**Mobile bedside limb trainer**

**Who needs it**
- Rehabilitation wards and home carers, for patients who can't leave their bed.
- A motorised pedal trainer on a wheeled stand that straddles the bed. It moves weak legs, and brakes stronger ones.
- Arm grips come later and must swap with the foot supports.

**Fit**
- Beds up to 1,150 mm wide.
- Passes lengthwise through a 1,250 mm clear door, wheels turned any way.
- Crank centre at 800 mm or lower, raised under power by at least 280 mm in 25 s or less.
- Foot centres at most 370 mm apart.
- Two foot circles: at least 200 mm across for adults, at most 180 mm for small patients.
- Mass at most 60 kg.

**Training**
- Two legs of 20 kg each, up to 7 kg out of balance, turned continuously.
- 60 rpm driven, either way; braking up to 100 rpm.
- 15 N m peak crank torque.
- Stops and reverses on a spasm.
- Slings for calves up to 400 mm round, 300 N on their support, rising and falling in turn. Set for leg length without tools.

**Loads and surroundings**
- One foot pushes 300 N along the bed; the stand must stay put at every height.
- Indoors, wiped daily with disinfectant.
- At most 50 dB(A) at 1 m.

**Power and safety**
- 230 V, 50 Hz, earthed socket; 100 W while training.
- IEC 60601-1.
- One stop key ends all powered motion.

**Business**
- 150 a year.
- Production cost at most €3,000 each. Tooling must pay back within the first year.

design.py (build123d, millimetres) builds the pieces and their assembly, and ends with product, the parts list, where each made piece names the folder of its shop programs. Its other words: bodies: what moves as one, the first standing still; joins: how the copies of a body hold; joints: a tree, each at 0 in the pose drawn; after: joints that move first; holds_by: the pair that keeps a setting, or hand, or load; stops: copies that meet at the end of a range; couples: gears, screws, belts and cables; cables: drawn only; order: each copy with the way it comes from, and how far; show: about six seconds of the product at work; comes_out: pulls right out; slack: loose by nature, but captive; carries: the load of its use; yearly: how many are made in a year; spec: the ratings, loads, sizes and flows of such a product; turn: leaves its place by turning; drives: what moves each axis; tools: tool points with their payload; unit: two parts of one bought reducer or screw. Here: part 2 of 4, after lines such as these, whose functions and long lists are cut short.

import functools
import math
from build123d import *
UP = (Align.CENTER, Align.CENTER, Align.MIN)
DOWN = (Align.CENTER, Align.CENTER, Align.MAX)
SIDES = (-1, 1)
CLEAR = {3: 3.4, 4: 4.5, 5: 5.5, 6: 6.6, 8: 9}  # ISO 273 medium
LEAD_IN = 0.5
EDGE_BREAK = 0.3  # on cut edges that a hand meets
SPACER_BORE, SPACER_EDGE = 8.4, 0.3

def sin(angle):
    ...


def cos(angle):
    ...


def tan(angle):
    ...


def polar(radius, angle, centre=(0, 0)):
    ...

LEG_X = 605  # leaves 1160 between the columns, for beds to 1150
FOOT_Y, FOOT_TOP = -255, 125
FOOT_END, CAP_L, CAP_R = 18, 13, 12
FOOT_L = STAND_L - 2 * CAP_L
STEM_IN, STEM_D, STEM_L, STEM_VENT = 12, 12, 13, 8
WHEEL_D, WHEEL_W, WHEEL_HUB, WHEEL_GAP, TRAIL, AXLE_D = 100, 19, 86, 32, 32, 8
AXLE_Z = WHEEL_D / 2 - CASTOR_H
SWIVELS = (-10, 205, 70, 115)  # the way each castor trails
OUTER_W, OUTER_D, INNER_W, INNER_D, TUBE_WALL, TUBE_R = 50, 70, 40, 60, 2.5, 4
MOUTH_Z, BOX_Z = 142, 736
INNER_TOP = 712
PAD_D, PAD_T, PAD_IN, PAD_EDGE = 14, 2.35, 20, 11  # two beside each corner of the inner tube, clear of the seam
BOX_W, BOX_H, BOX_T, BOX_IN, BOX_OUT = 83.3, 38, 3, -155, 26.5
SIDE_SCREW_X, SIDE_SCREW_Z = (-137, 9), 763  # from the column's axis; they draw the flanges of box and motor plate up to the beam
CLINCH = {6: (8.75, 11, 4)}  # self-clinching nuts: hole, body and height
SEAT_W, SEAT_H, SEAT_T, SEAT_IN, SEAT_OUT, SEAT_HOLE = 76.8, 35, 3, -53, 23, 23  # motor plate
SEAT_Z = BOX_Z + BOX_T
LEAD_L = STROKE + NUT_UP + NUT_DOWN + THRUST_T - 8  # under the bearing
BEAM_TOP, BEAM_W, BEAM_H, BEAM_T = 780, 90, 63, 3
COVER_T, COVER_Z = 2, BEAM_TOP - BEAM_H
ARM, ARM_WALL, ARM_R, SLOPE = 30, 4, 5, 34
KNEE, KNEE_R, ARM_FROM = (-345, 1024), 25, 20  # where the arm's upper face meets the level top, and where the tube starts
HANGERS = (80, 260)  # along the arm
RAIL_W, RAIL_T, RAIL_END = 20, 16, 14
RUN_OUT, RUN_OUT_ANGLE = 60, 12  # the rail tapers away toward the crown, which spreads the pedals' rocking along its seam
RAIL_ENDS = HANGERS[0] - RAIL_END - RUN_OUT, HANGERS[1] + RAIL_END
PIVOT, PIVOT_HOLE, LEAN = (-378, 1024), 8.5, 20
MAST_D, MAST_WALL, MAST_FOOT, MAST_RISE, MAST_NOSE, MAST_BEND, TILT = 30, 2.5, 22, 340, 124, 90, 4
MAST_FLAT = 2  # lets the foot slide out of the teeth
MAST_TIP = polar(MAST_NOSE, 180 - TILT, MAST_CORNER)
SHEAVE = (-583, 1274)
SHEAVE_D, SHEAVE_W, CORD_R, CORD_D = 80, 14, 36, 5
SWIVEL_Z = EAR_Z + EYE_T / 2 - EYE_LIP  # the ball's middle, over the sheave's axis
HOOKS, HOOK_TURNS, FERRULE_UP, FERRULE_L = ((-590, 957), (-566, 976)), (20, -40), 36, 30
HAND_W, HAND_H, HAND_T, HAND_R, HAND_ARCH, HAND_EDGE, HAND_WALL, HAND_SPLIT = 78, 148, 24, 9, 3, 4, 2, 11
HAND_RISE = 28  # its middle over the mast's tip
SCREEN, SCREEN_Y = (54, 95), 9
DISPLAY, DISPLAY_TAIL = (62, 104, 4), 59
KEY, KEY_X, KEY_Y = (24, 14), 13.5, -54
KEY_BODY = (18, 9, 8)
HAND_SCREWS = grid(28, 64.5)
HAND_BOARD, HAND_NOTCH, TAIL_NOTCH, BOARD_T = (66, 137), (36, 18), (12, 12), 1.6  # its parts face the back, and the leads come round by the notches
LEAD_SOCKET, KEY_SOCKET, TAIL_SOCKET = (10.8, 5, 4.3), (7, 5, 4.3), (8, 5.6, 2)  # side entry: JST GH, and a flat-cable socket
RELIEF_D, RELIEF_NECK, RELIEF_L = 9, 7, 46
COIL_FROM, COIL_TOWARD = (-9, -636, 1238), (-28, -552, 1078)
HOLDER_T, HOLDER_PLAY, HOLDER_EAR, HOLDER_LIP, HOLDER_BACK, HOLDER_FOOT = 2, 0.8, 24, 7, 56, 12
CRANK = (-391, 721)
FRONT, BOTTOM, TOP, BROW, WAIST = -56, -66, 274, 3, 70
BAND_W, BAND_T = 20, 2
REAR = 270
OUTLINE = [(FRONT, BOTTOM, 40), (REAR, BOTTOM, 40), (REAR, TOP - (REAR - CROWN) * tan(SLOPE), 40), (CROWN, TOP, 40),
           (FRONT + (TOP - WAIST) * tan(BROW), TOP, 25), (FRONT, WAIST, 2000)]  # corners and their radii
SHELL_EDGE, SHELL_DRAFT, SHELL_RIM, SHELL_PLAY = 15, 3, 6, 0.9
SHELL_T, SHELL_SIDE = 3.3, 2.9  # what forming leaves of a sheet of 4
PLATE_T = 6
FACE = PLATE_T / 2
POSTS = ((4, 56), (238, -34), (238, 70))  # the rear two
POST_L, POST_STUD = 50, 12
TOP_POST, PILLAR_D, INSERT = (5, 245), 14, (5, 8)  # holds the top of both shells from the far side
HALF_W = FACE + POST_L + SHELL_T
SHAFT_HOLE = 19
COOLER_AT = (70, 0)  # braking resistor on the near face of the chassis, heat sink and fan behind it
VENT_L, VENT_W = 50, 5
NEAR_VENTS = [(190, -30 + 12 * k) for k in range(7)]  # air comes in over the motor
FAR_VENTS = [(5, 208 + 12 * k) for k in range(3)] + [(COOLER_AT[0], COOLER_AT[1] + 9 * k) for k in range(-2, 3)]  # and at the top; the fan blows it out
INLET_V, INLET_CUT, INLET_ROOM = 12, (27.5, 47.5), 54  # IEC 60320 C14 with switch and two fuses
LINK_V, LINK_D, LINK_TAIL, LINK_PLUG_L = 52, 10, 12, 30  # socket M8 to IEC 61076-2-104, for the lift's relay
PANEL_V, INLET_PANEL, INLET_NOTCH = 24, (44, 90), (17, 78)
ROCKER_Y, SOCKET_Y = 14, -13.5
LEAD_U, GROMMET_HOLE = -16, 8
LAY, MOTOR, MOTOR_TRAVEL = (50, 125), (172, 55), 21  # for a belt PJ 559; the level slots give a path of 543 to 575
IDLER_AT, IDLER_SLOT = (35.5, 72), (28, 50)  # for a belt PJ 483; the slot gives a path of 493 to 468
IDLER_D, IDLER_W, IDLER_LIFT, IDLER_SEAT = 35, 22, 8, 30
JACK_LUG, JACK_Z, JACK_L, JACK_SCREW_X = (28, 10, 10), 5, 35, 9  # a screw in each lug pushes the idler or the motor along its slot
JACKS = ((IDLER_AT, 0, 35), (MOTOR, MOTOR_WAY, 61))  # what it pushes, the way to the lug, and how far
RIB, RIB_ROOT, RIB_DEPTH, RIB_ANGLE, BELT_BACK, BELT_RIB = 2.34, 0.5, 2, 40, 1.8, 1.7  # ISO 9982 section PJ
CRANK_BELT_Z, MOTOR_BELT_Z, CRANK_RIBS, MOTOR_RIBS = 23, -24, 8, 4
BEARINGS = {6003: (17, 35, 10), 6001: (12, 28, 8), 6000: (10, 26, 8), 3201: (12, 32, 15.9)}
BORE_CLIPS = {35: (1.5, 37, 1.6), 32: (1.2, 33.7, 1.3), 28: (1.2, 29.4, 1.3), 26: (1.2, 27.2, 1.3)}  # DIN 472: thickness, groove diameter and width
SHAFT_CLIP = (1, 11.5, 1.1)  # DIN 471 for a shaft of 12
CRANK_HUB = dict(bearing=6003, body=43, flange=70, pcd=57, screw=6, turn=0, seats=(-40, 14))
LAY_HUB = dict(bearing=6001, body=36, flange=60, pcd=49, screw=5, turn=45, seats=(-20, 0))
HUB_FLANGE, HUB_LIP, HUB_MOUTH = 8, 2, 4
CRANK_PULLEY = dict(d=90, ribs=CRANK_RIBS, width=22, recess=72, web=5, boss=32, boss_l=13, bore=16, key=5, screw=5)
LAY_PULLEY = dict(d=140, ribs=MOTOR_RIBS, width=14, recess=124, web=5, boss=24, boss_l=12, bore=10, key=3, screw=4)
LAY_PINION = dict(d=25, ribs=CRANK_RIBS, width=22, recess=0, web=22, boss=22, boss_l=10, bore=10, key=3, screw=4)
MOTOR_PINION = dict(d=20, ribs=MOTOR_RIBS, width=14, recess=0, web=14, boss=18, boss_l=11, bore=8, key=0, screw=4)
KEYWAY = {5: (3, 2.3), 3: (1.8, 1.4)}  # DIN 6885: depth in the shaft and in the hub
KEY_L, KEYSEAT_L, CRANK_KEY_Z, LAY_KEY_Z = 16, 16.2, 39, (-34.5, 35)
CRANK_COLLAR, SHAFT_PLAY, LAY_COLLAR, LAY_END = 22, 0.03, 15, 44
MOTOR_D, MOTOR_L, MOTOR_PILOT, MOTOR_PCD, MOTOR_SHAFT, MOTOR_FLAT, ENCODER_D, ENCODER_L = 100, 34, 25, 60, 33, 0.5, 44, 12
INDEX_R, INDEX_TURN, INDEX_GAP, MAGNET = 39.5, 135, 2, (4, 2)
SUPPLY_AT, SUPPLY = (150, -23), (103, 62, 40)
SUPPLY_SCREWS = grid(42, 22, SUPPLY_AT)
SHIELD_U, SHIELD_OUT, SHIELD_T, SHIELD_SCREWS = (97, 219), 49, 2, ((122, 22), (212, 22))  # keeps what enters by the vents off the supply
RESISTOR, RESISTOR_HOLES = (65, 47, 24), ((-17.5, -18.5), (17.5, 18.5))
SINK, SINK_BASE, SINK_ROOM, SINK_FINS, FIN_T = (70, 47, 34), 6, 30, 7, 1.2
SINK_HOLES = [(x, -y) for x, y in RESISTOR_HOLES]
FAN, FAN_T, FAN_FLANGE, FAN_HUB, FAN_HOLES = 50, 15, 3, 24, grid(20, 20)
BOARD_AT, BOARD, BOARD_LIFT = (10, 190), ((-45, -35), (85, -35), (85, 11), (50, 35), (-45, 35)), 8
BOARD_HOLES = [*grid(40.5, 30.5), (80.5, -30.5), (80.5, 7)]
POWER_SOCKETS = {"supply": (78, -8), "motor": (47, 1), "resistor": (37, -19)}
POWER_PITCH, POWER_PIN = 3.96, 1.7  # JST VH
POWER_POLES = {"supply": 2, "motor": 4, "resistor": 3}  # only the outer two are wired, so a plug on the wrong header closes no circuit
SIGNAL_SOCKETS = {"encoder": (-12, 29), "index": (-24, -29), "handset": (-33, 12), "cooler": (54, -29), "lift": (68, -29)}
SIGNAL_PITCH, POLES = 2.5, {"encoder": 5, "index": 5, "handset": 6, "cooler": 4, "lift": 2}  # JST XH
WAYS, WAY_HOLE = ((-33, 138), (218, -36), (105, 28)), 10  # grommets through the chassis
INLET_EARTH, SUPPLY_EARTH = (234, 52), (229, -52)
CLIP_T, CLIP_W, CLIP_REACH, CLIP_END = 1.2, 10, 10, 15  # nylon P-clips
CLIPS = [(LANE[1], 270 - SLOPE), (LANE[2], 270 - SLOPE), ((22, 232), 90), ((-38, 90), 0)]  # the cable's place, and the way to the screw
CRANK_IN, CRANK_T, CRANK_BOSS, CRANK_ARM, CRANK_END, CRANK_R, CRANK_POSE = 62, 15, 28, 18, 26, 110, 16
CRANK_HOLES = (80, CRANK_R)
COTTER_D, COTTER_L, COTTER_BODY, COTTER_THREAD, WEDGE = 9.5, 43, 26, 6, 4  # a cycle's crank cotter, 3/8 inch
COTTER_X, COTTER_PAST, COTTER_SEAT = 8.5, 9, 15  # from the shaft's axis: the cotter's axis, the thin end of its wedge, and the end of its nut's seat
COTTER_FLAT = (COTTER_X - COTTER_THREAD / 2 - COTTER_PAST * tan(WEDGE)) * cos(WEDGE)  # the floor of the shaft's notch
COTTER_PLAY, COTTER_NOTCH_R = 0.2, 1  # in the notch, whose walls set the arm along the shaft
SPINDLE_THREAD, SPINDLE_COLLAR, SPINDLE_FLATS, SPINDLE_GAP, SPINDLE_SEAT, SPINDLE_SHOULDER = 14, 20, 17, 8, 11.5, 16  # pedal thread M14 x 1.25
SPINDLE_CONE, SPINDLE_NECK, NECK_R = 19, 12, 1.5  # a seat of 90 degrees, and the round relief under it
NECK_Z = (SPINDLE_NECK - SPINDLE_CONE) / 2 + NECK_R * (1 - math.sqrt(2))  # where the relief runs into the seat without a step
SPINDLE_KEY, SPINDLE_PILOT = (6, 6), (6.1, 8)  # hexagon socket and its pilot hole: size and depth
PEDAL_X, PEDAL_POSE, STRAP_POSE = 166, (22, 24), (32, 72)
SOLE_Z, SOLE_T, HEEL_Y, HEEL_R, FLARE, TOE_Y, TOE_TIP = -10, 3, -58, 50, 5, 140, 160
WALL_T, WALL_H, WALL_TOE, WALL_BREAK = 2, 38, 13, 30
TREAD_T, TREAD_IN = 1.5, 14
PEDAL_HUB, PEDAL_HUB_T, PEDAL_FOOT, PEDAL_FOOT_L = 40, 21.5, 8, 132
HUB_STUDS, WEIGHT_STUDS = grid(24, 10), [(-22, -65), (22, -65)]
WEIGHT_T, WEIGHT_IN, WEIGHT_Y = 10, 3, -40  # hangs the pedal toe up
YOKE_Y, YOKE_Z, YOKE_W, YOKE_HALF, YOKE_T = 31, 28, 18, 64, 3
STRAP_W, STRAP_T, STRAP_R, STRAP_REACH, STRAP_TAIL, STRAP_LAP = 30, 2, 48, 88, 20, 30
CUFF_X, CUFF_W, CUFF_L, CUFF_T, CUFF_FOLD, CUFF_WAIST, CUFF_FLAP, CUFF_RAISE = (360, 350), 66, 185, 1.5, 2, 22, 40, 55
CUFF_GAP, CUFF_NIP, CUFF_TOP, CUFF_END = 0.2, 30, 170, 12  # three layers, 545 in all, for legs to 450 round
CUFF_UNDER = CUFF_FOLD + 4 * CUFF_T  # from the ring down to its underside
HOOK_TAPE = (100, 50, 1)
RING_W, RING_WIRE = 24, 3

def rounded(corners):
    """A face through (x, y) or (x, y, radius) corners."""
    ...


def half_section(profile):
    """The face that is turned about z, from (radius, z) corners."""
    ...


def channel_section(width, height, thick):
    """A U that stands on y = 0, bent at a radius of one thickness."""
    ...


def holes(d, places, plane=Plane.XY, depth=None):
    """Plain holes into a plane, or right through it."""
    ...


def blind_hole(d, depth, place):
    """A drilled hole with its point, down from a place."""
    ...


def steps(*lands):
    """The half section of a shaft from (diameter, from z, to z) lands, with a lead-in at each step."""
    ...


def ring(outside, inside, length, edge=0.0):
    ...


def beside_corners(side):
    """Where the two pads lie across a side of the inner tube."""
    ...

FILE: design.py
def make_handset_board():
    with BuildPart() as board:
        with BuildSketch():
            w, h, a, b = HAND_BOARD[0] / 2, HAND_BOARD[1] / 2, HAND_NOTCH[0] / 2, HAND_NOTCH[1]
            c, d = TAIL_NOTCH[0] / 2, TAIL_NOTCH[1]
            half = [(a, b - h, 2), (a, -h), (w, -h, 4), (w, h, 4), (c, h), (c, h - d, 2)]
            add(rounded(half + [(-corner[0], *corner[1:]) for corner in half[::-1]]))
        extrude(amount=BOARD_T)
        holes(2.7, HAND_SCREWS)
    return board.part


def make_display():
    with BuildPart() as display:
        Box(*DISPLAY, align=DOWN)
        Box(SCREEN[0] - 1, SCREEN[1] - 1, HAND_WALL - 0.5, align=UP)  # touch glass
    return display.part


def make_key():
    with BuildPart() as key:
        with BuildSketch():
            RectangleRounded(*KEY, 2)
        extrude(amount=1.2)
        chamfer(key.faces().sort_by(Axis.Z)[-1].edges(), 0.4)
        Box(*KEY_BODY, align=DOWN)
    return key.part


def side_socket(size):
    """Drawn with its plug or tail in, from -y."""
    with BuildPart() as part:
        Box(*size, align=UP)
        chamfer(part.edges().filter_by(Axis.X).group_by(Axis.Z)[-1].sort_by(Axis.Y)[-1], 0.8)
    return part.part


def make_lead_socket():
    return side_socket(LEAD_SOCKET)


def make_key_socket():
    return side_socket(KEY_SOCKET)


def make_tail_socket():
    return side_socket(TAIL_SOCKET)


def make_bend_relief():
    r, neck, bore = RELIEF_D / 2, RELIEF_NECK / 2, 2.1
    with BuildPart() as relief:
        revolve(half_section([(bore, -RELIEF_L), (neck, -RELIEF_L), (r, 0), (neck, 0), (neck, HAND_WALL), (r, HAND_WALL), (r, HAND_WALL + 2), (bore, HAND_WALL + 2)]), Axis.Z)
    return relief.part


def make_holder():
    """About the mast's tip; its inner face is z = 0."""
    t, w, deep, floor = HOLDER_T, HAND_W / 2 + HOLDER_PLAY, HAND_T + HOLDER_PLAY, HAND_RISE - HAND_H / 2
    half = [(w + t, -t, 2 * t), (w + t, deep + t, 2 * t), (w - HOLDER_LIP, deep + t), (w - HOLDER_LIP, deep), (w, deep, t), (w, 0, t)]
    foot = [(floor + 4, -t), (floor - t, -t, 2 * t), (floor - t, HAND_T - 4), (floor, HAND_T - 4), (floor, 0, t), (floor + 4, 0)]
    with BuildPart() as holder:
        extrude(Plane.XZ * rounded(half + [(-c[0], *c[1:]) for c in half[::-1]]), HOLDER_EAR / 2, both=True)
        b = HOLDER_BACK / 2
        extrude(rounded([(-b, floor + 4), (b, floor + 4), (b, 24, 6), (-b, 24, 6)]), t, dir=(0, 0, -1))
        for side in SIDES:
            extrude(Plane.YZ.offset(side * (b - HOLDER_FOOT / 2)) * rounded(foot), HOLDER_FOOT / 2, both=True)
    return holder.part


# Housing

@functools.cache
def housing_outline(inset=0):
    with BuildSketch() as outline:
        add(rounded(OUTLINE))
        if inset:
            offset(amount=-inset)
    return outline.sketch


def shell_body(inside=False):
    """The near shell as a solid, or the room inside it."""
    side, top, rim = (SHELL_SIDE, SHELL_T, 0) if inside else (0, 0, SHELL_RIM)
    with BuildPart() as body:
        inset = BAND_T + SHELL_PLAY + side + (rim - SHELL_RIM) * tan(SHELL_DRAFT)
        extrude(Pos(0, 0, rim) * housing_outline(inset), HALF_W - top - rim, taper=SHELL_DRAFT)
        fillet(body.faces().sort_by(Axis.Z)[-1].edges(), SHELL_EDGE - side)
    return body.part


@functools.cache
def vented_shell(*vents):
    with BuildPart() as shell:
        add(shell_body())
        add(shell_body(inside=True), mode=Mode.SUBTRACT)
        holes(SHAFT_HOLE, [(0, 0)])
        holes(CLEAR[4], POSTS)
        with BuildSketch(Plane.XY.offset(HALF_W)):
            with Locations(*vents):
                SlotOverall(VENT_L, VENT_W)
        extrude(amount=-2 * SHELL_T, mode=Mode.SUBTRACT)
        with Locations((REAR, PANEL_V, 0)):
            Box(30, INLET_NOTCH[1], INLET_NOTCH[0], align=UP, mode=Mode.SUBTRACT)
    return shell.part


def make_near_shell():
    return vented_shell(*NEAR_VENTS)


def make_far_shell():
    with BuildPart() as shell:
        add(mirror(vented_shell(*FAR_VENTS), Plane.XY, mode=Mode.PRIVATE))
        holes(CLEAR[4], [TOP_POST])
    return shell.part


def make_shell_pillar():
    """Cemented into the near shell; z = 0 is drawn against the chassis by the top post's stud."""
    with BuildPart() as pillar:
        Cylinder(PILLAR_D / 2, POST_L, align=UP)
        blind_hole(INSERT[0], INSERT[1] + 2, Rot(180, 0, 0))
    return pillar.part


def make_band(broken=True):
    """Its rims stand proud of the shells, so their edges are broken."""
    with BuildPart() as band:
        extrude(housing_outline() - housing_outline(BAND_T), BAND_W / 2, both=True)
        with BuildSketch(Plane.YZ.offset(REAR)):  # widens into a panel for the inlet
            with Locations((PANEL_V, 0)):
                RectangleRounded(*INLET_PANEL[::-1], 5)
        extrude(amount=-BAND_T)
        if broken:
            chamfer([e for e in band.edges() if abs(e.center().Z) > BAND_W / 2 - EDGE_BREAK and e.length > 1.5 * BAND_T], EDGE_BREAK)
        with Locations((REAR, INLET_V, 0)):
            Box(4 * BAND_T, *INLET_CUT[::-1], mode=Mode.SUBTRACT)
        holes(LINK_D + 0.2, [(LINK_V, 0)], Plane.YZ.offset(REAR), BAND_T)
        with Locations(Pos(LEAD_U, TOP, 0) * Rot(90, 0, 0)):
            Cylinder(GROMMET_HOLE / 2, 6 * BAND_T, mode=Mode.SUBTRACT)
        with Locations(Pos(KNEE[0] - CRANK[0], KNEE[1] - CRANK[1]) * Rot(0, 0, -SLOPE) * Pos(sum(RAIL_ENDS) / 2, -ARM - RAIL_T)):
            Box(RAIL_ENDS[1] - RAIL_ENDS[0], 4 * BAND_T, 2 * BAND_W, mode=Mode.SUBTRACT)  # its ends meet the hanger rail
    return band.part


def hub_screws(hub, centre=(0, 0)):
    return [polar(hub["pcd"] / 2, hub["turn"] + 90 * k, centre) for k in range(4)]


def motor_screws(centre=(0, 0)):
    """All four stand clear of the belt's runs, so a key reaches them with the belt tight."""
    return [polar(MOTOR_PCD / 2, 45 + 90 * k, centre) for k in range(4)]


def resistor_screws():
    return [tuple((Pos(*COOLER_AT) * Rot(0, 0, 90) * Pos(*hole)).position)[:2] for hole in RESISTOR_HOLES]


def board_screws():
    return [(BOARD_AT[0] + x, BOARD_AT[1] + y) for x, y in BOARD_HOLES]


def clip_screws():
    return [polar(CLIP_REACH, turn, place) for place, turn in CLIPS]


def jack_screws():
    return [polar(side * JACK_SCREW_X, way + 90, polar(far + JACK_LUG[2] / 2, way, centre)) for centre, way, far in JACKS for side in SIDES]


def chassis_threads():
    return {3: [*board_screws(), *SHIELD_SCREWS], 4: [*clip_screws(), *jack_screws(), INLET_EARTH, SUPPLY_EARTH], 8: [polar(INDEX_R, INDEX_TURN)]}


def make_chassis():
    with BuildPart() as chassis:
        with BuildSketch():
            add(housing_outline(BAND_T))
            with Locations((REAR, INLET_V)):
                RectangleRounded(100, INLET_ROOM, 6, mode=Mode.SUBTRACT)
            with Locations((REAR, PANEL_V)):
                RectangleRounded(52, INLET_NOTCH[1], 6, mode=Mode.SUBTRACT)
            with Locations((LEAD_U, TOP)):
                RectangleRounded(18, 64, 6, mode=Mode.SUBTRACT)  # for the handset's lead
            with Locations((sum(IDLER_SLOT) / 2, IDLER_AT[1])):
                SlotCenterToCenter(IDLER_SLOT[1] - IDLER_SLOT[0], CLEAR[8], mode=Mode.SUBTRACT)
            with Locations(MOTOR):
                SlotCenterToCenter(MOTOR_TRAVEL, MOTOR_PILOT + 0.4, mode=Mode.SUBTRACT)
            with Locations(*motor_screws(MOTOR)):
                SlotCenterToCenter(MOTOR_TRAVEL, CLEAR[5], mode=Mode.SUBTRACT)
        extrude(amount=FACE, both=True)
        for hub, centre in ((CRANK_HUB, (0, 0)), (LAY_HUB, LAY)):
            holes(hub["body"] + 0.4, [centre])
            holes(CLEAR[hub["screw"]], hub_screws(hub, centre))
        holes(CLEAR[4], [*POSTS, TOP_POST, *resistor_screws()])
        holes(CLEAR[3], SUPPLY_SCREWS)
        holes(WAY_HOLE, WAYS)
        for d, places in chassis_threads().items():
            holes(d, places)
    return chassis.part


def make_hanger_rail():
    """Along y from the knee; z = 0 is the face under the arm."""
    front, rear = RAIL_ENDS
    side = [(front, -RAIL_T), (rear, -RAIL_T), (rear, 0), (front + RUN_OUT, 0), (front, -RUN_OUT * tan(RUN_OUT_ANGLE))]
    with BuildPart() as rail:
        extrude(Plane.YZ * rounded(side), RAIL_W / 2, both=True)
        holes(8, [(0, along) for along in HANGERS])
    return rail.part


def make_jack_lug():
    """Its jack screw lies along z, and its face y = 0 is screwed to the chassis."""
    with BuildPart() as lug:
        Box(*JACK_LUG, align=(Align.CENTER, Align.MIN, Align.MIN))
        holes(5, [(0, JACK_Z)])
        holes(CLEAR[4], [(side * JACK_SCREW_X, JACK_LUG[2] / 2) for side in SIDES], Plane.XZ)
    return lug.part


def shell_post(stud):
    with BuildPart() as post:
        with BuildSketch():
            RegularPolygon(4, 6, major_radius=False)
        extrude(amount=POST_L)
        holes(4, [(0, 0)], Plane.XY.offset(POST_L), 12)
        if stud:
            Cylinder(2, POST_STUD, align=DOWN)
        else:
            holes(4, [(0, 0)], Plane.XY.offset(12), 12)
    return post.part


def make_near_post():
    return shell_post(True)


def make_far_post():
    return shell_post(False)


# Transmission

def hub_ends(hub):
    return hub["seats"][0] - HUB_MOUTH, hub["seats"][1] + BEARINGS[hub["bearing"]][2] + HUB_LIP


def bearing_hub(hub):
    """One bore for both bearings, between a lip and a circlip; z = 0 is the middle of the chassis."""
    _, seat, _ = BEARINGS[hub["bearing"]]
    _, groove, slot = BORE_CLIPS[seat]
    (mouth, end), back = hub_ends(hub), -FACE - HUB_FLANGE
    with BuildPart() as part:
        revolve(half_section(steps((hub["body"], mouth, back), (hub["flange"], back, -FACE), (hub["body"], -FACE, end))), Axis.Z)
        bore = [(0, mouth), (seat / 2 + LEAD_IN, mouth), (seat / 2, mouth + LEAD_IN), (seat / 2, end - HUB_LIP), (seat / 2 - 2, end - HUB_LIP), (seat / 2 - 2, end), (0, end)]
        revolve(half_section(bore), Axis.Z, mode=Mode.SUBTRACT)
        holes(groove, [(0, 0)], Plane.XY.offset(hub["seats"][0]), slot)
        holes(hub["screw"], hub_screws(hub))
    return part.part


def make_crank_hub():
    return bearing_hub(CRANK_HUB)


def make_lay_hub():
    return bearing_hub(LAY_HUB)


def web_z(pulley, belt_z):
    """Where a pulley's web meets its shaft's shoulder."""
    return belt_z + math.copysign(1, belt_z) * (pulley["width"] / 2 - pulley["web"])


def keyseat(key, d, z):
    """DIN 6885, on the +x side of a shaft."""
    with BuildSketch(Plane.YZ.offset(d / 2 - KEYWAY[key][0])) as seat:
        with Locations((0, z)):
            SlotOverall(KEYSEAT_L, key, rotation=90)
    extrude(seat.sketch, d, mode=Mode.SUBTRACT)


def make_crankshaft():
    """The notches for the two cotters face opposite ways."""
    journal, _, width = BEARINGS[6003]
    (far, near), d, end = CRANK_HUB["seats"], CRANK_PULLEY["bore"] - SHAFT_PLAY, CRANK_IN + CRANK_T
    shoulder = web_z(CRANK_PULLEY, CRANK_BELT_Z)
    with BuildPart() as shaft:
        revolve(half_section(steps((d, -end, far - 1), (journal, far - 1, far + width), (CRANK_COLLAR, far + width, near), (journal, near, shoulder), (d, shoulder, end))), Axis.Z)
        with BuildSketch(Plane.XZ):
            with Locations(*[(side * (COTTER_FLAT + d / 2), side * (end - CRANK_T / 2)) for side in SIDES]):
                RectangleRounded(d, COTTER_D + COTTER_PLAY, COTTER_NOTCH_R)
        extrude(amount=d, both=True, mode=Mode.SUBTRACT)
        keyseat(CRANK_PULLEY["key"], CRANK_PULLEY["bore"], CRANK_KEY_Z)
    return shaft.part


def make_layshaft():
    journal, _, width = BEARINGS[6001]
    (far, near), d = LAY_HUB["seats"], LAY_PULLEY["bore"]
    left, right = web_z(LAY_PULLEY, MOTOR_BELT_Z), web_z(LAY_PINION, CRANK_BELT_Z)
    with BuildPart() as shaft:
        revolve(half_section(steps((d, -LAY_END, left), (journal, left, far + width), (LAY_COLLAR, far + width, near), (journal, near, right), (d, right, LAY_END))), Axis.Z)
        for z in LAY_KEY_Z:
            keyseat(LAY_PULLEY["key"], d, z)
    return shaft.part


def rib_places(ribs):
    return [RIB * (k - (ribs - 1) / 2) for k in range(ribs)]


def rib_half(depth):
    """Half a groove's width so far under the rim."""
    return RIB_ROOT / 2 + (RIB_DEPTH - depth) * tan(RIB_ANGLE / 2)


def set_screw_z(pulley):
    return (pulley["width"] + pulley["boss_l"]) / 2


def ribbed_pulley(p):
    """z = 0 is the middle of the belt; the boss is at +z, keyway and set screw at +x."""
    r, h, bore, boss, c = p["d"] / 2, p["width"] / 2, p["bore"] / 2, p["boss"] / 2, LEAD_IN
    web, top = h - p["web"], h + p["boss_l"]
    grooves = [corner for z in rib_places(p["ribs"]) for corner in
               ((r, z - rib_half(0)), (r - RIB_DEPTH, z - RIB_ROOT / 2), (r - RIB_DEPTH, z + RIB_ROOT / 2), (r, z + rib_half(0)))]
    recess = [(p["recess"] / 2, web), (p["recess"] / 2, -h)] if p["recess"] else []
    with BuildPart() as pulley:
        revolve(half_section([(bore, web + 0.3), (bore + 0.3, web), *recess, (r - c, -h), (r, c - h), *grooves, (r, h - c), (r - c, h),
                              (boss, h), (boss, top - c), (boss - c, top), (bore, top)]), Axis.Z)
        if p["key"]:
            Box(bore + KEYWAY[p["key"]][1], p["key"], 4 * top, align=(Align.MIN, Align.CENTER, Align.CENTER), mode=Mode.SUBTRACT)
        holes(p["screw"], [(0, set_screw_z(p))], Plane.YZ.offset(boss), boss)
    return pulley.part


def make_crank_pulley():
    with BuildPart() as pulley:
        add(ribbed_pulley(CRANK_PULLEY))
        blind_hole(MAGNET[0] + 0.1, MAGNET[1], Pos(INDEX_R, 0, -CRANK_PULLEY["width"] / 2) * Rot(180, 0, 0))
    return pulley.part


def make_lay_pulley():
    return ribbed_pulley(LAY_PULLEY)


def make_lay_pinion():
    return ribbed_pulley(LAY_PINION)


def make_motor_pinion():
    return ribbed_pulley(MOTOR_PINION)


def ribbed_belt(ribs, wheels):
    """Round (centre, radius) wheels, anticlockwise; an idler on its back has a negative radius."""
    runs = []
    for (a, ra), (b, rb) in zip(wheels, wheels[1:] + wheels[:1]):
        out = math.degrees(math.atan2(b[1] - a[1], b[0] - a[0]) - math.acos((ra - rb) / math.dist(a, b)))
        runs.append((polar(ra, out, a), polar(rb, out, b)))
    half = ribs * RIB / 2
    section = [(BELT_BACK, half), (BELT_BACK, -half), (0, -half), *[corner for z in rib_places(ribs) for corner in
               ((0, z - rib_half(0)), (-BELT_RIB, z - rib_half(BELT_RIB)), (-BELT_RIB, z + rib_half(BELT_RIB)), (0, z + rib_half(0)))], (0, half)]
    with BuildPart() as belt:
        with BuildLine() as path:
            for (start, end), (onward, _) in zip(runs, runs[1:] + runs[:1]):
                TangentArc(end, onward, tangent=Line(start, end) % 1)
        start, end = (Vector(p) for p in runs[0])
        along = (end - start).normalized()
        sweep(Plane(start, x_dir=(along.Y, -along.X, 0), z_dir=-along) * rounded(section), path.wire())
    return belt.part


def make_crank_belt():
    return ribbed_belt(CRANK_RIBS, [((0, 0), CRANK_PULLEY["d"] / 2), (IDLER_AT, -IDLER_D / 2 - BELT_BACK), (LAY, LAY_PINION["d"] / 2)])


def make_motor_belt():
    return ribbed_belt(MOTOR_RIBS, [(LAY, LAY_PULLEY["d"] / 2), (MOTOR, MOTOR_PINION["d"] / 2)])


def make_idler_core():
    return ring(15, 8.1, IDLER_W + 2, 0.3)


def make_idler_roller():
    return ring(IDLER_D, 15.1, IDLER_W, 0.5)


def make_idler_spacer():
    return ring(IDLER_SEAT, SPACER_BORE, IDLER_LIFT, SPACER_EDGE)


def make_idler_bolt():
    """DIN 603, M8 x 50; its square neck slides in the slot and can't turn."""
    head, high, neck = 20, 4.5, 5
    with BuildPart() as bolt:
        with BuildSketch(Plane.XZ):
            with BuildLine():
                Polyline((0, high), *shank(8, 50), (head / 2, 0))
                TangentArc((0, high), (head / 2, 0), tangent=(1, 0))
            make_face()
        revolve(axis=Axis.Z)
        Box(8, 8, neck, align=DOWN)
    return bolt.part


def make_motor():
    """Its face is z = 0, and its shaft points to -z."""
    with BuildPart() as motor:
        revolve(half_section([(4.05, -3), (MOTOR_PILOT / 2 - LEAD_IN, -3), (MOTOR_PILOT / 2, LEAD_IN - 3), (MOTOR_PILOT / 2, 0), (MOTOR_D / 2, 0, 2),
                              (MOTOR_D / 2, MOTOR_L, 5), (4.05, MOTOR_L)]), Axis.Z)
        holes(MOTOR_D - 15, [(0, 0)], Plane.XY.offset(21), 7)  # the gap between its magnets
        holes(5, motor_screws(), Plane.XY.offset(10), 10)
    return motor.part


def make_motor_rotor():
    d = MOTOR_PINION["bore"]
    with BuildPart() as rotor:
        revolve(half_section(steps((d, -MOTOR_SHAFT, 15), (MOTOR_D - 18, 15, 20), (d, 20, MOTOR_L + ENCODER_L - 4))), Axis.Z)
        with Locations((d / 2 - MOTOR_FLAT, 0, -MOTOR_SHAFT)):
            Box(d, d, MOTOR_SHAFT - 6, align=(Align.MIN, Align.CENTER, Align.MIN), mode=Mode.SUBTRACT)
    return rotor.part


def make_encoder():
    with BuildPart() as encoder:
        revolve(half_section([(4.5, 0), (ENCODER_D / 2, 0), (ENCODER_D / 2, ENCODER_L, 2), (0, ENCODER_L), (0, ENCODER_L - 3), (4.5, ENCODER_L - 3)]), Axis.Z)
        with Locations((0, ENCODER_D / 2, 0)):
            Box(16, 10, ENCODER_L - 2, align=UP)
    return encoder.part


# Electrics in the unit

def make_index_sensor():
    with BuildPart() as sensor:
        revolve(half_section(steps((8, -30, 0))), Axis.Z)
    return sensor.part


def make_supply():
    long, wide, high = SUPPLY
    with BuildPart() as supply:
        Box(*SUPPLY, align=UP)
        with Locations((long / 2, 0, high)):
            Box(24, wide - 4, 2 * (high - 20), mode=Mode.SUBTRACT)  # over the terminals
        with Locations((-6, 0, high)):
            with GridLocations(8, 1, 10, 1):
                Box(3, wide - 16, 2, mode=Mode.SUBTRACT)
        holes(3, [(x - SUPPLY_AT[0], y - SUPPLY_AT[1]) for x, y in SUPPLY_SCREWS], Plane.XY.offset(6), 6)
    return supply.part


def make_terminal_cover():
    long, wide, high = SUPPLY
    with BuildPart() as cover:
        with Locations((long / 2, 0, 20)):
            Box(12, wide - 4, high - 20, align=(Align.MAX, Align.CENTER, Align.MIN))
        with Locations((long / 2 - 1, 0, 20)):
            Box(12, wide - 6, high - 21, align=(Align.MAX, Align.CENTER, Align.MIN), mode=Mode.SUBTRACT)
    return cover.part


def make_spill_shield():
    """Drawn in its place on the chassis. Its roof falls toward the far shell, and its wall hangs before the supply."""
    t, back, front = SHIELD_T, -FACE, -SHIELD_OUT
    side = [(27, back), (27, back - t), (17, back - t, t), (13, front, 2 * t), (-50, front), (-50, front + t), (11.2, front + t, t), (15.2, back, 2 * t)]
    with BuildPart() as shield:
        extrude(Plane.YZ.offset(SHIELD_U[0]) * rounded(side), SHIELD_U[1] - SHIELD_U[0], dir=(1, 0, 0))
        holes(CLEAR[3], SHIELD_SCREWS)
        holes(18, WAYS[2:])  # room for the grommet of the fan's lead
    return shield.part


def make_heat_sink():
    """Its fins run along x, and the fan sits on its two walls."""
    long, _, high = SINK
    gap = (SINK_ROOM - SINK_FINS * FIN_T) / (SINK_FINS + 1)
    with BuildPart() as sink:
        Box(*SINK, align=UP)
        with Locations((0, 0, SINK_BASE)):
            with GridLocations(1, gap + FIN_T, 1, SINK_FINS + 1):
                Box(long, gap, high, align=UP, mode=Mode.SUBTRACT)
        holes(4, SINK_HOLES, Plane.XY.offset(12), 12)
        holes(3, FAN_HOLES, Plane.XY.offset(high), 8)
    return sink.part


def make_fan():
    with BuildPart() as fan:
        with BuildSketch():
            RectangleRounded(FAN, FAN, 4)
            Circle(FAN / 2 - 1, mode=Mode.SUBTRACT)
        extrude(amount=FAN_T)
        Cylinder(FAN_HUB / 2, FAN_T, align=UP)
        with Locations((0, 0, FAN_T)):
            for turn in (0, 90):
                Box(FAN - 1, 3, 2, rotation=(0, 0, turn), align=DOWN)  # struts
        with Locations((0, 0, FAN_T / 2 - 1)):
            with PolarLocations(FAN_HUB / 2 + 4.5, 7):
                Box(12, 10, 1, rotation=(45, 0, 0))  # blades
        holes(6.2, FAN_HOLES, Plane.XY.offset(FAN_T), FAN_T - FAN_FLANGE)
        holes(CLEAR[3], FAN_HOLES)
    return fan.part

def make_resistor():
    long, wide, high = RESISTOR
    with BuildPart() as resistor:
        Box(long, wide, 3, align=UP)
        Box(long, 27, high, align=UP)
        with Locations((0, 0, high)):
            with GridLocations(1, 5, 1, 5):
                Box(long, 2, 5, mode=Mode.SUBTRACT)
        with Locations(Pos(0, 0, high / 2) * Rot(0, 90, 0)):
            Cylinder(2, long + 16)
        holes(CLEAR[4], RESISTOR_HOLES)
    return resistor.part


def power_pins(name):
    """Where a power header's pins stand on the drive board, from pin 1."""
    (x, y), poles = POWER_SOCKETS[name], POWER_POLES[name]
    return [(x, y + POWER_PITCH * (k - (poles - 1) / 2)) for k in range(poles)]


def make_drive_board():
    with BuildPart() as board:
        extrude(rounded([(*corner, 3) for corner in BOARD]), BOARD_T)
        holes(3.2, BOARD_HOLES)
        holes(POWER_PIN, [pin for name in POWER_SOCKETS for pin in power_pins(name)])
    return board.part


def make_board_post():
    with BuildPart() as post:
        with BuildSketch():
            RegularPolygon(2.75, 6, major_radius=False)
        extrude(amount=BOARD_LIFT)
        Cylinder(1.5, 6, align=DOWN)
        holes(3, [(0, 0)], Plane.XY.offset(BOARD_LIFT), 6)
    return post.part


def socket(long, wide, high):
    with BuildPart() as part:
        Box(long, wide, high, align=UP)
        with Locations((0, 0, 3)):
            Box(long - 1.6, wide - 1.6, high, align=UP, mode=Mode.SUBTRACT)
            Box(2.2, wide, high, align=(Align.CENTER, Align.MIN, Align.MIN), mode=Mode.SUBTRACT)  # its keyway
    return part.part


def plug(long, wide, high):
    with BuildPart() as part:
        with Locations((0, 0, 3)):
            Box(long - 1.7, wide - 1.7, high, align=UP)
            Box(2, wide / 2, high - 3, align=(Align.CENTER, Align.MIN, Align.MIN))
    return part.part


def power_size(name):
    return POWER_PITCH * POWER_POLES[name], 8.5, 10


def make_power_socket():
    return socket(*power_size("supply"))


def make_power_plug():
    return plug(*power_size("supply"))


def make_motor_socket():
    return socket(*power_size("motor"))


def make_motor_plug():
    return plug(*power_size("motor"))


def make_resistor_socket():
    return socket(*power_size("resistor"))


def make_resistor_plug():
    return plug(*power_size("resistor"))


def signal_size(name):
    return SIGNAL_PITCH * (POLES[name] + 1), 5.8, 7


def make_signal_socket():
    return socket(*signal_size("encoder"))


def make_signal_plug():
    return plug(*signal_size("encoder"))


def make_handset_socket():
    return socket(*signal_size("handset"))


def make_handset_plug():
    return plug(*signal_size("handset"))


def make_cooler_socket():
    return socket(*signal_size("cooler"))


def make_cooler_plug():
    return plug(*signal_size("cooler"))


def make_lift_socket():
    return socket(*signal_size("lift"))


def make_lift_plug():
    return plug(*signal_size("lift"))


def make_inlet():
    """Its flange lies on z = 0, the switch at +y."""
    wide, high = INLET_CUT
    with BuildPart() as inlet:
        with BuildSketch():
            RectangleRounded(wide + 3.5, high + 4, 2)
        extrude(amount=3)
        with BuildSketch():
            RectangleRounded(wide - 0.4, high - 0.4, 2)
        extrude(amount=-24)
        extrude(Pos(0, SOCKET_Y, 3) * c13_outline(0), 16.5, dir=(0, 0, -1), mode=Mode.SUBTRACT)
        with Locations(*[(x, SOCKET_Y, -24) for x in (-7, 0, 7)]):
            Box(0.8, 4.8, 8, align=DOWN)  # tabs
        with Locations((0, ROCKER_Y, 3)):
            Box(19.2, 13, 8, mode=Mode.SUBTRACT)  # the rocker's well
        with Locations((0, 0.3, 3)):
            Box(24, 8, 1, mode=Mode.SUBTRACT)  # fuse drawer
        for side in SIDES:  # snaps
            x = side * (wide / 2 - 0.5)
            extrude(Plane.XZ * rounded([(x, -BAND_T - 0.1), (x + side * 1.2, -BAND_T - 0.1), (x, -BAND_T - 7)]), 4, both=True)
    return inlet.part


def make_inlet_boot():
    with BuildPart() as boot:
        with Locations((0, SOCKET_Y, -24)):
            Box(22, 9, 9, align=DOWN)
            with GridLocations(7, 1, 3, 1):
                Box(2.6, 5.4, 9, align=DOWN, mode=Mode.SUBTRACT)
    return boot.part


def make_link_socket():
    """Its flange lies on z = 0."""
    with BuildPart() as part:
        revolve(half_section(steps((LINK_D, -LINK_TAIL, 0), (LINK_D + 3, 0, 3))), Axis.Z)
        holes(8, [(0, 0)], Plane.XY.offset(3), 7)
    return part.part


def make_link_nut():
    with BuildPart() as part:
        with BuildSketch():
            RegularPolygon(LINK_D / 2 + 1, 6, major_radius=False)
            Circle(LINK_D / 2, mode=Mode.SUBTRACT)
        extrude(amount=2.5)
    return part.part


def make_link_plug():
    with BuildPart() as part:
        revolve(half_section(steps((8, -7, 0), (10, 0, LINK_PLUG_L - 10), (6, LINK_PLUG_L - 10, LINK_PLUG_L))), Axis.Z)
    return part.part


def c13_outline(play):
    w, h = 12.3 - play, 8.3 - play
    return rounded([(-w, -h), (w, -h), (w, h - 5), (w - 5, h), (5 - w, h), (-w, h - 5)])


def make_inlet_rocker():
    with BuildPart() as rocker:
        extrude(Plane.XZ * rounded([(-9, -1), (9, -1), (9, 6.5), (0, 4), (-9, 4)]), 6.3, both=True)
    return rocker.part


def make_unit_plug():
    with BuildPart() as part:
        extrude(c13_outline(0.1), 16.5, dir=(0, 0, -1))
        with BuildSketch():
            with Locations((0, -4)):
                RectangleRounded(26, 28, 5)
        extrude(amount=20)
        with Locations(Pos(0, -18, 11) * Rot(90, 0, 0)):
            Cone(7, 5, 14, align=UP)
    return part.part


def grommet(hole, bore, panel):
    r, lip = hole / 2, 1.8
    with BuildPart() as part:
        revolve(half_section([(bore / 2, -panel - lip), (r, -panel - lip), (r + 1, -panel), (r, -panel), (r, 0), (r + 1.8, 0), (r + 1.8, lip, 1), (bore / 2, lip)]), Axis.Z)
    return part.part


def make_lead_grommet():
    return grommet(GROMMET_HOLE, 4.5, BAND_T)


def make_chassis_grommet():
    return grommet(WAY_HOLE, 5, PLATE_T)


@functools.cache
def p_clip(d):
    """Drawn shut; the cable runs along y."""
    with BuildPart() as clip:
        with BuildSketch(Plane.XZ):
            Rectangle(CLIP_END, 2 * CLIP_T, align=(Align.MIN, Align.MIN))
            with Locations((0, d / 2 + CLIP_T)):
                Circle(d / 2 + CLIP_T)
                Circle(d / 2, mode=Mode.SUBTRACT)
        extrude(amount=CLIP_W / 2, both=True)
        fillet(clip.edges().filter_by(Axis.Z).group_by(Axis.X)[-1], 4)
        holes(4.4, [(CLIP_REACH, 0)])
    return clip.part


def make_earth_tag():
    with BuildPart() as tag:
        with BuildSketch():
            Circle(4)
            Rectangle(10, 4, align=(Align.MIN, Align.CENTER))
        extrude(amount=0.8)
        with Locations(Pos(8, 0, 2.2) * Rot(0, 90, 0)):
            Cylinder(2.2, 9, align=UP)
        holes(4.3, [(0, 0)])
    return tag.part


# Cranks and pedals

def make_crank_arm():
    """It widens round the two pedal threads, and its boss has flat sides for the cotter's nut."""
    boss, half, neck = CRANK_BOSS / 2, CRANK_ARM / 2, COTTER_SEAT + CRANK_ARM / 2
    side = [(0, boss), (COTTER_SEAT + 1, boss, 3), (neck, half, 10), (CRANK_R, half)]
    with BuildPart() as arm:
        with BuildSketch() as outline:
            add(rounded([(c[0], -c[1], *c[2:]) for c in side] + side[::-1]))
            Circle(boss)
            SlotCenterPoint((sum(CRANK_HOLES) / 2, 0), (CRANK_R, 0), CRANK_END)
            fillet(outline.vertices().filter_by(lambda v: abs(abs(v.Y) - half) < 0.01 and v.X > CRANK_R / 2), 20)
        extrude(amount=CRANK_T)
        holes(CRANK_PULLEY["bore"], [(0, 0)])
        holes(COTTER_D, [(COTTER_X, CRANK_T / 2)], Plane.XZ)
        with Locations(*[(r, 0, CRANK_T) for r in CRANK_HOLES]):
            CounterSinkHole(SPINDLE_THREAD / 2, SPINDLE_CONE / 2, counter_sink_angle=90)
    return arm.part


def make_cotter():
    """z = 0 is the thin end of its wedge, which faces -x. It is pressed home, and pressed out again to take the crank off."""
    thin = COTTER_THREAD / 2
    with BuildPart() as cotter:
        revolve(half_section(steps((COTTER_THREAD, COTTER_BODY - COTTER_L, 0), (COTTER_D - 0.05, 0, COTTER_BODY))), Axis.Z)
        wedge = [(-thin, 0), (-thin - COTTER_BODY * tan(WEDGE), COTTER_BODY), (-COTTER_D, COTTER_BODY), (-COTTER_D, 0)]
        extrude(Plane.XZ * rounded(wedge), COTTER_D, both=True, mode=Mode.SUBTRACT)
    return cotter.part


def make_spindle():
    """z = 0 is the crank's outer face. Its cone is drawn into the crank with 45 N m, like a wheel bolt: it can't creep round and unscrew, whichever way the crank runs."""
    journal, _, width = BEARINGS[3201]
    _, groove, slot = SHAFT_CLIP
    clip, stub, neck, collar = SPINDLE_SEAT + width, SPINDLE_THREAD / 2, SPINDLE_NECK / 2, SPINDLE_COLLAR / 2
    shoulder = SPINDLE_GAP + LEAD_IN
    relief = neck + NECK_R, NECK_Z
    stub_and_cone = [(0, -CRANK_T), (stub - 0.8, -CRANK_T), (stub, 0.8 - CRANK_T), (stub, NECK_Z), polar(NECK_R, 135, relief), (collar, collar - SPINDLE_CONE / 2)]
    outboard = steps((SPINDLE_COLLAR, 0, shoulder), (SPINDLE_SHOULDER, shoulder, SPINDLE_SEAT), (journal, SPINDLE_SEAT, clip + slot + 1.3))[3:]
    with BuildPart() as spindle:
        with BuildSketch(Plane.XZ):
            Polygon(*stub_and_cone, *outboard, align=None)
            with Locations(relief):
                Circle(NECK_R, mode=Mode.SUBTRACT)
        revolve(axis=Axis.Z)
        add(Pos(0, 0, clip) * ring(SPINDLE_COLLAR, groove, slot), mode=Mode.SUBTRACT)
        with Locations(*[(side * (SPINDLE_FLATS + SPINDLE_COLLAR) / 2, 0, 0) for side in SIDES]):
            Box(SPINDLE_COLLAR, SPINDLE_COLLAR, 2 * SPINDLE_SEAT, mode=Mode.SUBTRACT)
        blind_hole(*SPINDLE_PILOT, Pos(0, 0, -CRANK_T) * Rot(180, 0, 0))
        hex_socket(SPINDLE_KEY[0], SPINDLE_KEY[1] - CRANK_T, SPINDLE_KEY[1])
    return spindle.part


def make_pedal_hub():
    """About the spindle; z = 0 is its face at the crank, and y points to the foot."""
    _, seat, width = BEARINGS[3201]
    _, groove, slot = BORE_CLIPS[seat]
    sole, mouth = SOLE_Z - SOLE_T, SPINDLE_SEAT - SPINDLE_GAP
    with BuildPart() as hub:
        with BuildSketch():
            Circle(PEDAL_HUB / 2)
            Rectangle(PEDAL_HUB, PEDAL_FOOT - sole, align=(Align.CENTER, Align.MAX))
        extrude(amount=PEDAL_HUB_T)
        with Locations((0, sole, 0)):
            Box(PEDAL_HUB, PEDAL_FOOT, PEDAL_FOOT_L, align=(Align.CENTER, Align.MAX, Align.MIN))
        floor = mouth + width
        bore = [(0, 0), (seat / 2 + LEAD_IN, 0), (seat / 2, LEAD_IN), (seat / 2, floor), (seat / 2 - 2, floor), (seat / 2 - 2, PEDAL_HUB_T), (0, PEDAL_HUB_T)]
        revolve(half_section(bore), Axis.Z, mode=Mode.SUBTRACT)
        holes(groove, [(0, 0)], Plane.XY.offset(mouth), slot)
        holes(CLEAR[5], hub_studs(), Plane.XZ)
    return hub.part


def hub_studs():
    return [(y, PEDAL_X - CRANK_IN - CRANK_T - SPINDLE_GAP + x) for x, y in HUB_STUDS]


def sole_outline(radius, toe_y=TOE_Y, toe_tip=TOE_TIP):
    """A round heel, sides that flare, and an arched toe."""
    toe = radius / cos(FLARE) + (toe_y - HEEL_Y) * tan(FLARE)
    with BuildSketch() as outline:
        with BuildLine():
            heel = CenterArc((0, HEEL_Y), radius, 180 + FLARE, 180 - 2 * FLARE)
            Line(heel @ 1, (toe, toe_y))
            ThreePointArc((toe, toe_y), (0, toe_tip), (-toe, toe_y))
            Line((-toe, toe_y), heel @ 0)
        make_face()
    return outline.sketch


def make_sole():
    with BuildPart() as sole:
        extrude(sole_outline(HEEL_R), SOLE_T, dir=(0, 0, -1))
        holes(5, HUB_STUDS + WEIGHT_STUDS)
    return sole.part


def make_heel_wall():
    with BuildPart() as wall:
        extrude(sole_outline(HEEL_R + WALL_T) - sole_outline(HEEL_R, TOE_Y + 10, TOE_TIP + 10), WALL_H, dir=(0, 0, 1))
        rim = [(WALL_BREAK, WALL_H), (TOE_Y - 1, WALL_TOE), (TOE_Y - 1, 0), (TOE_TIP, 0), (TOE_TIP, WALL_H)]
        extrude(Plane.YZ * rounded(rim), 2 * HEEL_R, both=True, mode=Mode.SUBTRACT)
        fillet(wall.edges().filter_by(lambda e: abs(e.center().Z - WALL_TOE) < 0.01 and e.length < 2 * WALL_T), 6)
    return wall.part


def make_heel_weight():
    with BuildPart() as weight:
        extrude(sole_outline(HEEL_R - WEIGHT_IN), WEIGHT_T, dir=(0, 0, -1))
        split(bisect_by=Plane.XZ.offset(-WEIGHT_Y))
        fillet(weight.edges().filter_by(Axis.Z).group_by(Axis.Y)[-1], 5)
        holes(CLEAR[5], WEIGHT_STUDS)
    return weight.part


def make_tread():
    with BuildPart() as tread:
        extrude(Pos(0, 4 - TREAD_IN) * sole_outline(HEEL_R - TREAD_IN, TOE_Y + TREAD_IN + 2, TOE_TIP + TREAD_IN - 6), TREAD_T, dir=(0, 0, 1))
    return tread.part


def make_strap_yoke():
    """Lies under the sole; z = 0 is its own underside."""
    eye = YOKE_Z - SOLE_Z + SOLE_T + YOKE_T
    with BuildPart() as yoke:
        extrude(Plane.XZ * channel_section(2 * (YOKE_HALF + YOKE_T), eye + YOKE_W / 2, YOKE_T), YOKE_W / 2, both=True)
        fillet(yoke.edges().filter_by(Axis.X).group_by(Axis.Z)[-1], YOKE_W / 2 - 1)
        holes(4, [(0, eye)], Plane.YZ)
    return yoke.part


def foot_strap(side, layer):
    """Rises along y from the stud on its side, and laps over the top of the arch."""
    w, t = YOKE_HALF + YOKE_T, STRAP_T
    near, far = [(x, STRAP_REACH - t - STRAP_R) for x in (w - t - STRAP_R, STRAP_R - w)][::side]
    radius = STRAP_R + (layer + 0.5) * t
    with BuildPart() as strap:
        with BuildSketch():
            with BuildLine():
                shoulder = CenterArc(near, radius, 90 - 90 * side, 90 * side)
                lap = CenterArc(far, radius, 90, STRAP_LAP * side)
                Line((side * (w + t / 2), -STRAP_TAIL), shoulder @ 0)
                Line(shoulder @ 1, lap @ 0)
            trace(line_width=t)
        extrude(amount=STRAP_W / 2, both=True)
        holes(CLEAR[4], [(0, 0)], Plane.YZ)
    return strap.part


def make_strap():
    """Loop tape, with its pile outward."""
    return foot_strap(-1, 0)


def make_hook_strap():
    """Hook tape. It peels off to let the foot in, and is drawn further over the loop tape to tighten, down to an instep of 65."""
    return foot_strap(1, 1)


# Leg cuffs

def leg_cuff(raised):
    """Loop-faced cloth, passed through its ring on the y axis and sewn behind it. The lower tail is folded under; the end of the upper one may stand open."""
    r, t = CUFF_FOLD + CUFF_T / 2, CUFF_T
    base, lower, upper, shoulder = t / 2 - CUFF_UNDER, -r, t + CUFF_GAP - r, polar(r, 90 + CUFF_NIP)
    nip, crease = (shoulder[0] - (shoulder[1] - upper) / tan(CUFF_NIP), upper), (CUFF_FLAP - CUFF_TOP, upper)
    with BuildPart() as cuff:
        with BuildSketch(Plane.XZ):
            with BuildLine():
                Line((-CUFF_END, base), (-CUFF_L, base))
                TangentArc((-CUFF_L, base), (-CUFF_L, lower), tangent=(-1, 0))
                Line((-CUFF_L, lower), (0, lower))
                ThreePointArc((0, lower), (r, 0), shoulder)
                FilletPolyline(shoulder, nip, *([crease, polar(CUFF_FLAP, 180 - raised, crease)] if raised else [(-CUFF_TOP, upper)]), radius=5)
            trace(line_width=t)
        extrude(amount=CUFF_W / 2, both=True)
        for side in SIDES:  # narrows to pass the ring
            waist = [(-36, side * CUFF_W / 2), (-12, side * CUFF_WAIST / 2), (10, side * CUFF_WAIST / 2), (10, side * CUFF_W / 2)]
            extrude(Pos(0, 0, lower - t) * rounded(waist), 10, dir=(0, 0, 1), mode=Mode.SUBTRACT)
    return cuff.part


def make_cuff_tape():
    with BuildPart() as tape:
        with BuildSketch():
            RectangleRounded(*HOOK_TAPE[:2], 5)
        extrude(amount=HOOK_TAPE[2])
    return tape.part


def make_closed_cuff():
    return leg_cuff(0)


def make_open_cuff():
    return leg_cuff(CUFF_RAISE)


def make_cuff_ring():
    half = (RING_W + RING_WIRE) / 2
    with BuildPart() as part:
        with BuildLine() as line:
            FilletPolyline((0, -half), (22, -half), (22, half), (0, half), radius=4, close=True)
        with BuildSketch(Plane(line.wire() @ 0, z_dir=line.wire() % 0)):
            Circle(RING_WIRE / 2)
        sweep(path=line.wire())
    return part.part


# Standard parts

def shank(d, length):
    tip = min(0.6, 0.12 * d)
    return [(0, -length), (d / 2 - tip, -length), (d / 2, tip - length), (d / 2, 0)]


def hex_socket(across, z, depth):
    with BuildSketch(Plane.XY.offset(z)) as hexagon:
        RegularPolygon(across / 2, 6, major_radius=False)
    extrude(hexagon.sketch, -depth, mode=Mode.SUBTRACT)


@functools.cache
def cap_screw(d, length):
    """ISO 4762."""
    head, key = {3: (5.5, 2.5), 4: (7, 3), 5: (8.5, 4), 6: (10, 5), 8: (13, 6)}[d]
    with BuildPart() as screw:
        revolve(half_section([*shank(d, length), (head / 2, 0), (head / 2, 0.9 * d), (head / 2 - 0.1 * d, d), (0, d)]), Axis.Z)
        hex_socket(key, d, 0.55 * d)
    return screw.part


@functools.cache
def button_screw(d, length):
    """ISO 7380."""
    head, key, high = *{3: (5.7, 2), 4: (7.6, 2.5), 5: (9.5, 3), 6: (10.5, 4), 8: (14, 5)}[d], 0.55 * d
    with BuildPart() as screw:
        with BuildSketch(Plane.XZ):
            with BuildLine():
                Polyline((0.2 * head, high), (0, high), *shank(d, length), (head / 2, 0), (head / 2, 0.15 * high))
                RadiusArc((head / 2, 0.15 * high), (0.2 * head, high), -0.6 * head)
            make_face()
        revolve(axis=Axis.Z)
        hex_socket(key, high, 0.6 * high)
    return screw.part


@functools.cache
def set_screw(d, length):
    """ISO 4026."""
    with BuildPart() as screw:
        revolve(half_section([*shank(d, length), (0, 0)]), Axis.Z)
        hex_socket(d / 2, 0, min(0.4 * length, 3))
    return screw.part


@functools.cache
def tapping_screw(d, length):
    with BuildPart() as screw:
        revolve(half_section([(0, -length), (0.2, -length), (d / 2, 0.8 * d - length), (d / 2, 0), (0.95 * d, 0), (0.95 * d, 0.8 * d, 0.4 * d), (0, 0.8 * d)]), Axis.Z)
    return screw.part


@functools.cache
def nut(d, high, collar=0):
    """ISO 4032 and 4035; with a collar, ISO 10511."""
    across = {4: 7, 5: 8, 6: 10, 8: 13}[d]
    with BuildPart() as part:
        with BuildSketch():
            RegularPolygon(across / 2, 6, major_radius=False)
        extrude(amount=high)
        if collar:
            with Locations((0, 0, high)):
                Cone(0.47 * across, 0.4 * across, collar, align=UP)
        holes(d, [(0, 0)])
    return part.part


@functools.cache
def washer(outside, inside, thick):
    return ring(outside, inside, thick)


@functools.cache
def clinch_nut(d):
    hole, body, high = CLINCH[d]
    with BuildPart() as part:
        revolve(half_section([(d / 2, -0.9), (hole / 2, -0.9), (hole / 2, 0), (body / 2, 0), (body / 2, high), (d / 2, high)]), Axis.Z)
    return part.part


@functools.cache
def clinch_stud(d, length):
    with BuildPart() as stud:
        revolve(half_section([(r, -z) for r, z in (*shank(d, length), (0, 0))]), Axis.Z)
    return stud.part


def make_insert():
    with BuildPart() as insert:
        Cylinder(INSERT[0] / 2, INSERT[1], align=DOWN)
        holes(4, [(0, 0)])
    return insert.part


def make_magnet():
    with BuildPart() as magnet:
        Cylinder(MAGNET[0] / 2, MAGNET[1], align=UP)
    return magnet.part


@functools.cache
def bearing_ring(size, outer):
    bore, outside, width = BEARINGS[size]
    race = bore + 0.32 * (outside - bore)
    return ring(outside, race + 0.4, width, 0.3) if outer else ring(race, bore, width, 0.3)


@functools.cache
def parallel_key(size):
    """DIN 6885 A; it lies along z, its underside on x = 0."""
    with BuildPart() as key:
        with BuildSketch(Plane.YZ):
            SlotOverall(KEY_L, size, rotation=90)
        extrude(amount=size)
    return key.part


@functools.cache
def bore_clip(bore):
    """DIN 472, sprung into its groove."""
    thick, groove, _ = BORE_CLIPS[bore]
    with BuildPart() as clip:
        with BuildSketch():
            Circle(groove / 2)
            with Locations((0, -0.5)):
                Circle(groove / 2 - 2.4, mode=Mode.SUBTRACT)
            with Locations(*[polar(groove / 2 - 2.6, 270 + side * 22) for side in SIDES]):
                Circle(2.2)
                Circle(1, mode=Mode.SUBTRACT)
            Rectangle(5, groove, align=(Align.CENTER, Align.MAX), mode=Mode.SUBTRACT)
        extrude(amount=thick)
    return clip.part


def make_shaft_clip():
    """DIN 471, sprung into its groove."""
    thick, groove, _ = SHAFT_CLIP
    lugs = [polar(groove / 2 + 1.6, 270 + side * 28) for side in SIDES]
    with BuildPart() as clip:
        with BuildSketch():
            with Locations((0, 0.3)):
                Circle(groove / 2 + 1.5)
            with Locations(*lugs):
                Circle(1.7)
                Circle(0.8, mode=Mode.SUBTRACT)
            Circle(groove / 2, mode=Mode.SUBTRACT)
            Rectangle(3.3, 2 * groove, align=(Align.CENTER, Align.MAX), mode=Mode.SUBTRACT)
        extrude(amount=thick)
    return clip.part


# Places; of each pair the far one (-x) comes first

FLIP = Rot(180, 0, 0)
ACROSS = Plane.YZ.location  # z along the beam, y up

FEET = [Pos(side * LEG_X, FOOT_Y, FOOT_TOP) for side in SIDES]
ENDS = [foot * Rot(0, 0, turn) * Pos(0, FOOT_L / 2, -FOOT_END) for foot in FEET for turn in (180, 0)]
STEMS = [end * Pos(0, -STEM_IN, 0) for end in ENDS]
CASTORS = [Pos(stem.position) * Rot(0, 0, turn) for stem, turn in zip(STEMS, SWIVELS)]
AXLES = [castor * Pos(TRAIL, 0, AXLE_Z) for castor in CASTORS]
WHEELS = [axle * Rot(90 * side, 0, 0) * Pos(0, 0, WHEEL_GAP / 2) for axle in AXLES for side in SIDES]

COLUMNS = [Pos(-LEG_X, 0, 0) * Rot(0, 0, 180), Pos(LEG_X, 0, 0)]
THRUST_Z = SEAT_Z - BEARINGS[6001][2]
LEAD_ENDS = [column * Pos(0, 0, THRUST_Z - LEAD_L) * FLIP for column in COLUMNS]
LIFT_MOTORS = [column * Pos(0, 0, SEAT_Z + SEAT_T) for column in COLUMNS]


def pad_places(width, depth, z, facing):
    """Two on each wall of a tube, their pegs pointing out (1) or in (-1)."""
    return [column * Rot(0, 0, 90 * k) * Pos((width, depth)[k % 2] / 2, across, z) * Rot(0, 90 * facing, 0)
            for column in COLUMNS for k in range(4) for across in beside_corners((INNER_D, INNER_W)[k % 2])]


UPPER_PADS = pad_places(INNER_W, INNER_D, INNER_TOP - PAD_IN, -1)
LOWER_PADS = pad_places(OUTER_W - 2 * TUBE_WALL, OUTER_D - 2 * TUBE_WALL, MOUTH_Z + PAD_IN, 1)
BOX_NUTS, PLATE_NUTS = ([column * Pos(x, side * inside, SIDE_SCREW_Z) * Rot(90 * side, 0, 0) for column in COLUMNS for side in SIDES]
                        for x, inside in zip(SIDE_SCREW_X, (BOX_W / 2 - BOX_T, SEAT_W / 2 - SEAT_T)))
SIDE_SCREWS, END_SCREWS = ([Pos(end * (LEG_X + x), side * BEAM_W / 2, SIDE_SCREW_Z) * Rot(-90 * side, 0, 0) for side in SIDES for end in SIDES] for x in SIDE_SCREW_X)

BEAM = Pos(0, 0, BEAM_TOP)
COVER = Pos(0, 0, COVER_Z)
CUFFS = [BEAM * Pos(x, 0, CUFF_UNDER + k * (CUFF_UNDER - CUFF_FOLD + CUFF_GAP + CUFF_T)) for k, x in enumerate(CUFF_X)]

CRADLE = Plane((0, *polar(ARM / 2, 270 - SLOPE, KNEE)), x_dir=(-1, 0, 0), z_dir=(0, cos(SLOPE), -sin(SLOPE))).location
RAIL = Pos(0, *polar(ARM, 270 - SLOPE, KNEE)) * Rot(-SLOPE, 0, 0)
MAST = Pos(0, *PIVOT)
KNOB_SEAT = MAST * Rot(0, -90, 0) * Pos(0, 0, MAST_D / 2 - MAST_FLAT)
PULLEY = Pos(0, *SHEAVE) * ACROSS
CHEEKS = [PULLEY * Rot(0, 180, 0), PULLEY]
SHEAVE_SEAT = BEARINGS[6000][2] / 2
SWIVEL = Pos(0, *SHEAVE) * Pos(0, 0, SWIVEL_Z)
HOLDER = Pos(0, *MAST_TIP) * Rot(90 - TILT, 0, 0) * Pos(0, 0, HOLDER_T)
HANDSET = HOLDER * Pos(0, HAND_RISE, 0)
HAND_PCB = HANDSET * Pos(0, 0, HAND_SPLIT) * Rot(0, 180, 0)
RELIEF = HANDSET * Pos(0, -HAND_H / 2, HAND_SPLIT) * Rot(-90, 0, 0)
COIL = Plane(COIL_FROM, z_dir=Vector(COIL_TOWARD) - Vector(COIL_FROM)).location
FALLS = [Plane((0, *hook), x_dir=(1, 0, 0), z_dir=(0, SHEAVE[0] + side * CORD_R - hook[0], SHEAVE[1] - hook[1])).location * Rot(0, 0, turn)
         for hook, side, turn in zip(HOOKS, SIDES, HOOK_TURNS)]

UNIT = Pos(0, *CRANK) * ACROSS
NEAR, FAR = Pos(0, 0, FACE), FLIP * Pos(0, 0, FACE)  # the two faces of the chassis
SHAFT, LAYSHAFT, ROTOR = UNIT * Rot(0, 0, CRANK_POSE + WEDGE), UNIT * Pos(*LAY), UNIT * Pos(*MOTOR)
WHEEL_PLACES = {"crank": SHAFT * Pos(0, 0, CRANK_BELT_Z), "pinion": LAYSHAFT * Pos(0, 0, CRANK_BELT_Z),
                "lay": LAYSHAFT * Pos(0, 0, MOTOR_BELT_Z) * FLIP, "motor": ROTOR * Pos(0, 0, MOTOR_BELT_Z)}
IDLER = UNIT * Pos(*IDLER_AT) * NEAR
IDLER_TOP = IDLER * Pos(0, 0, IDLER_LIFT + IDLER_W + 2)
JACK_PLACES = [UNIT * Pos(*centre) * Rot(0, 0, way) * NEAR * ACROSS for centre, way, _ in JACKS]
COOLER = UNIT * Pos(*COOLER_AT) * Rot(0, 0, 90)
FAN_SEAT = COOLER * FAR * Pos(0, 0, SINK[2])
INDEX = UNIT * Pos(*polar(INDEX_R, INDEX_TURN))
DRIVE_BOARD = UNIT * Pos(*BOARD_AT, FACE + BOARD_LIFT)
ON_BOARD = {name: DRIVE_BOARD * Pos(*at, BOARD_T) for name, at in SIGNAL_SOCKETS.items()}
ON_BOARD |= {name: DRIVE_BOARD * Pos(*at, BOARD_T) * Rot(0, 0, 90) for name, at in POWER_SOCKETS.items()}
INLET, LINK = (UNIT * Pos(REAR, v) * Rot(0, 90, 0) for v in (INLET_V, LINK_V))
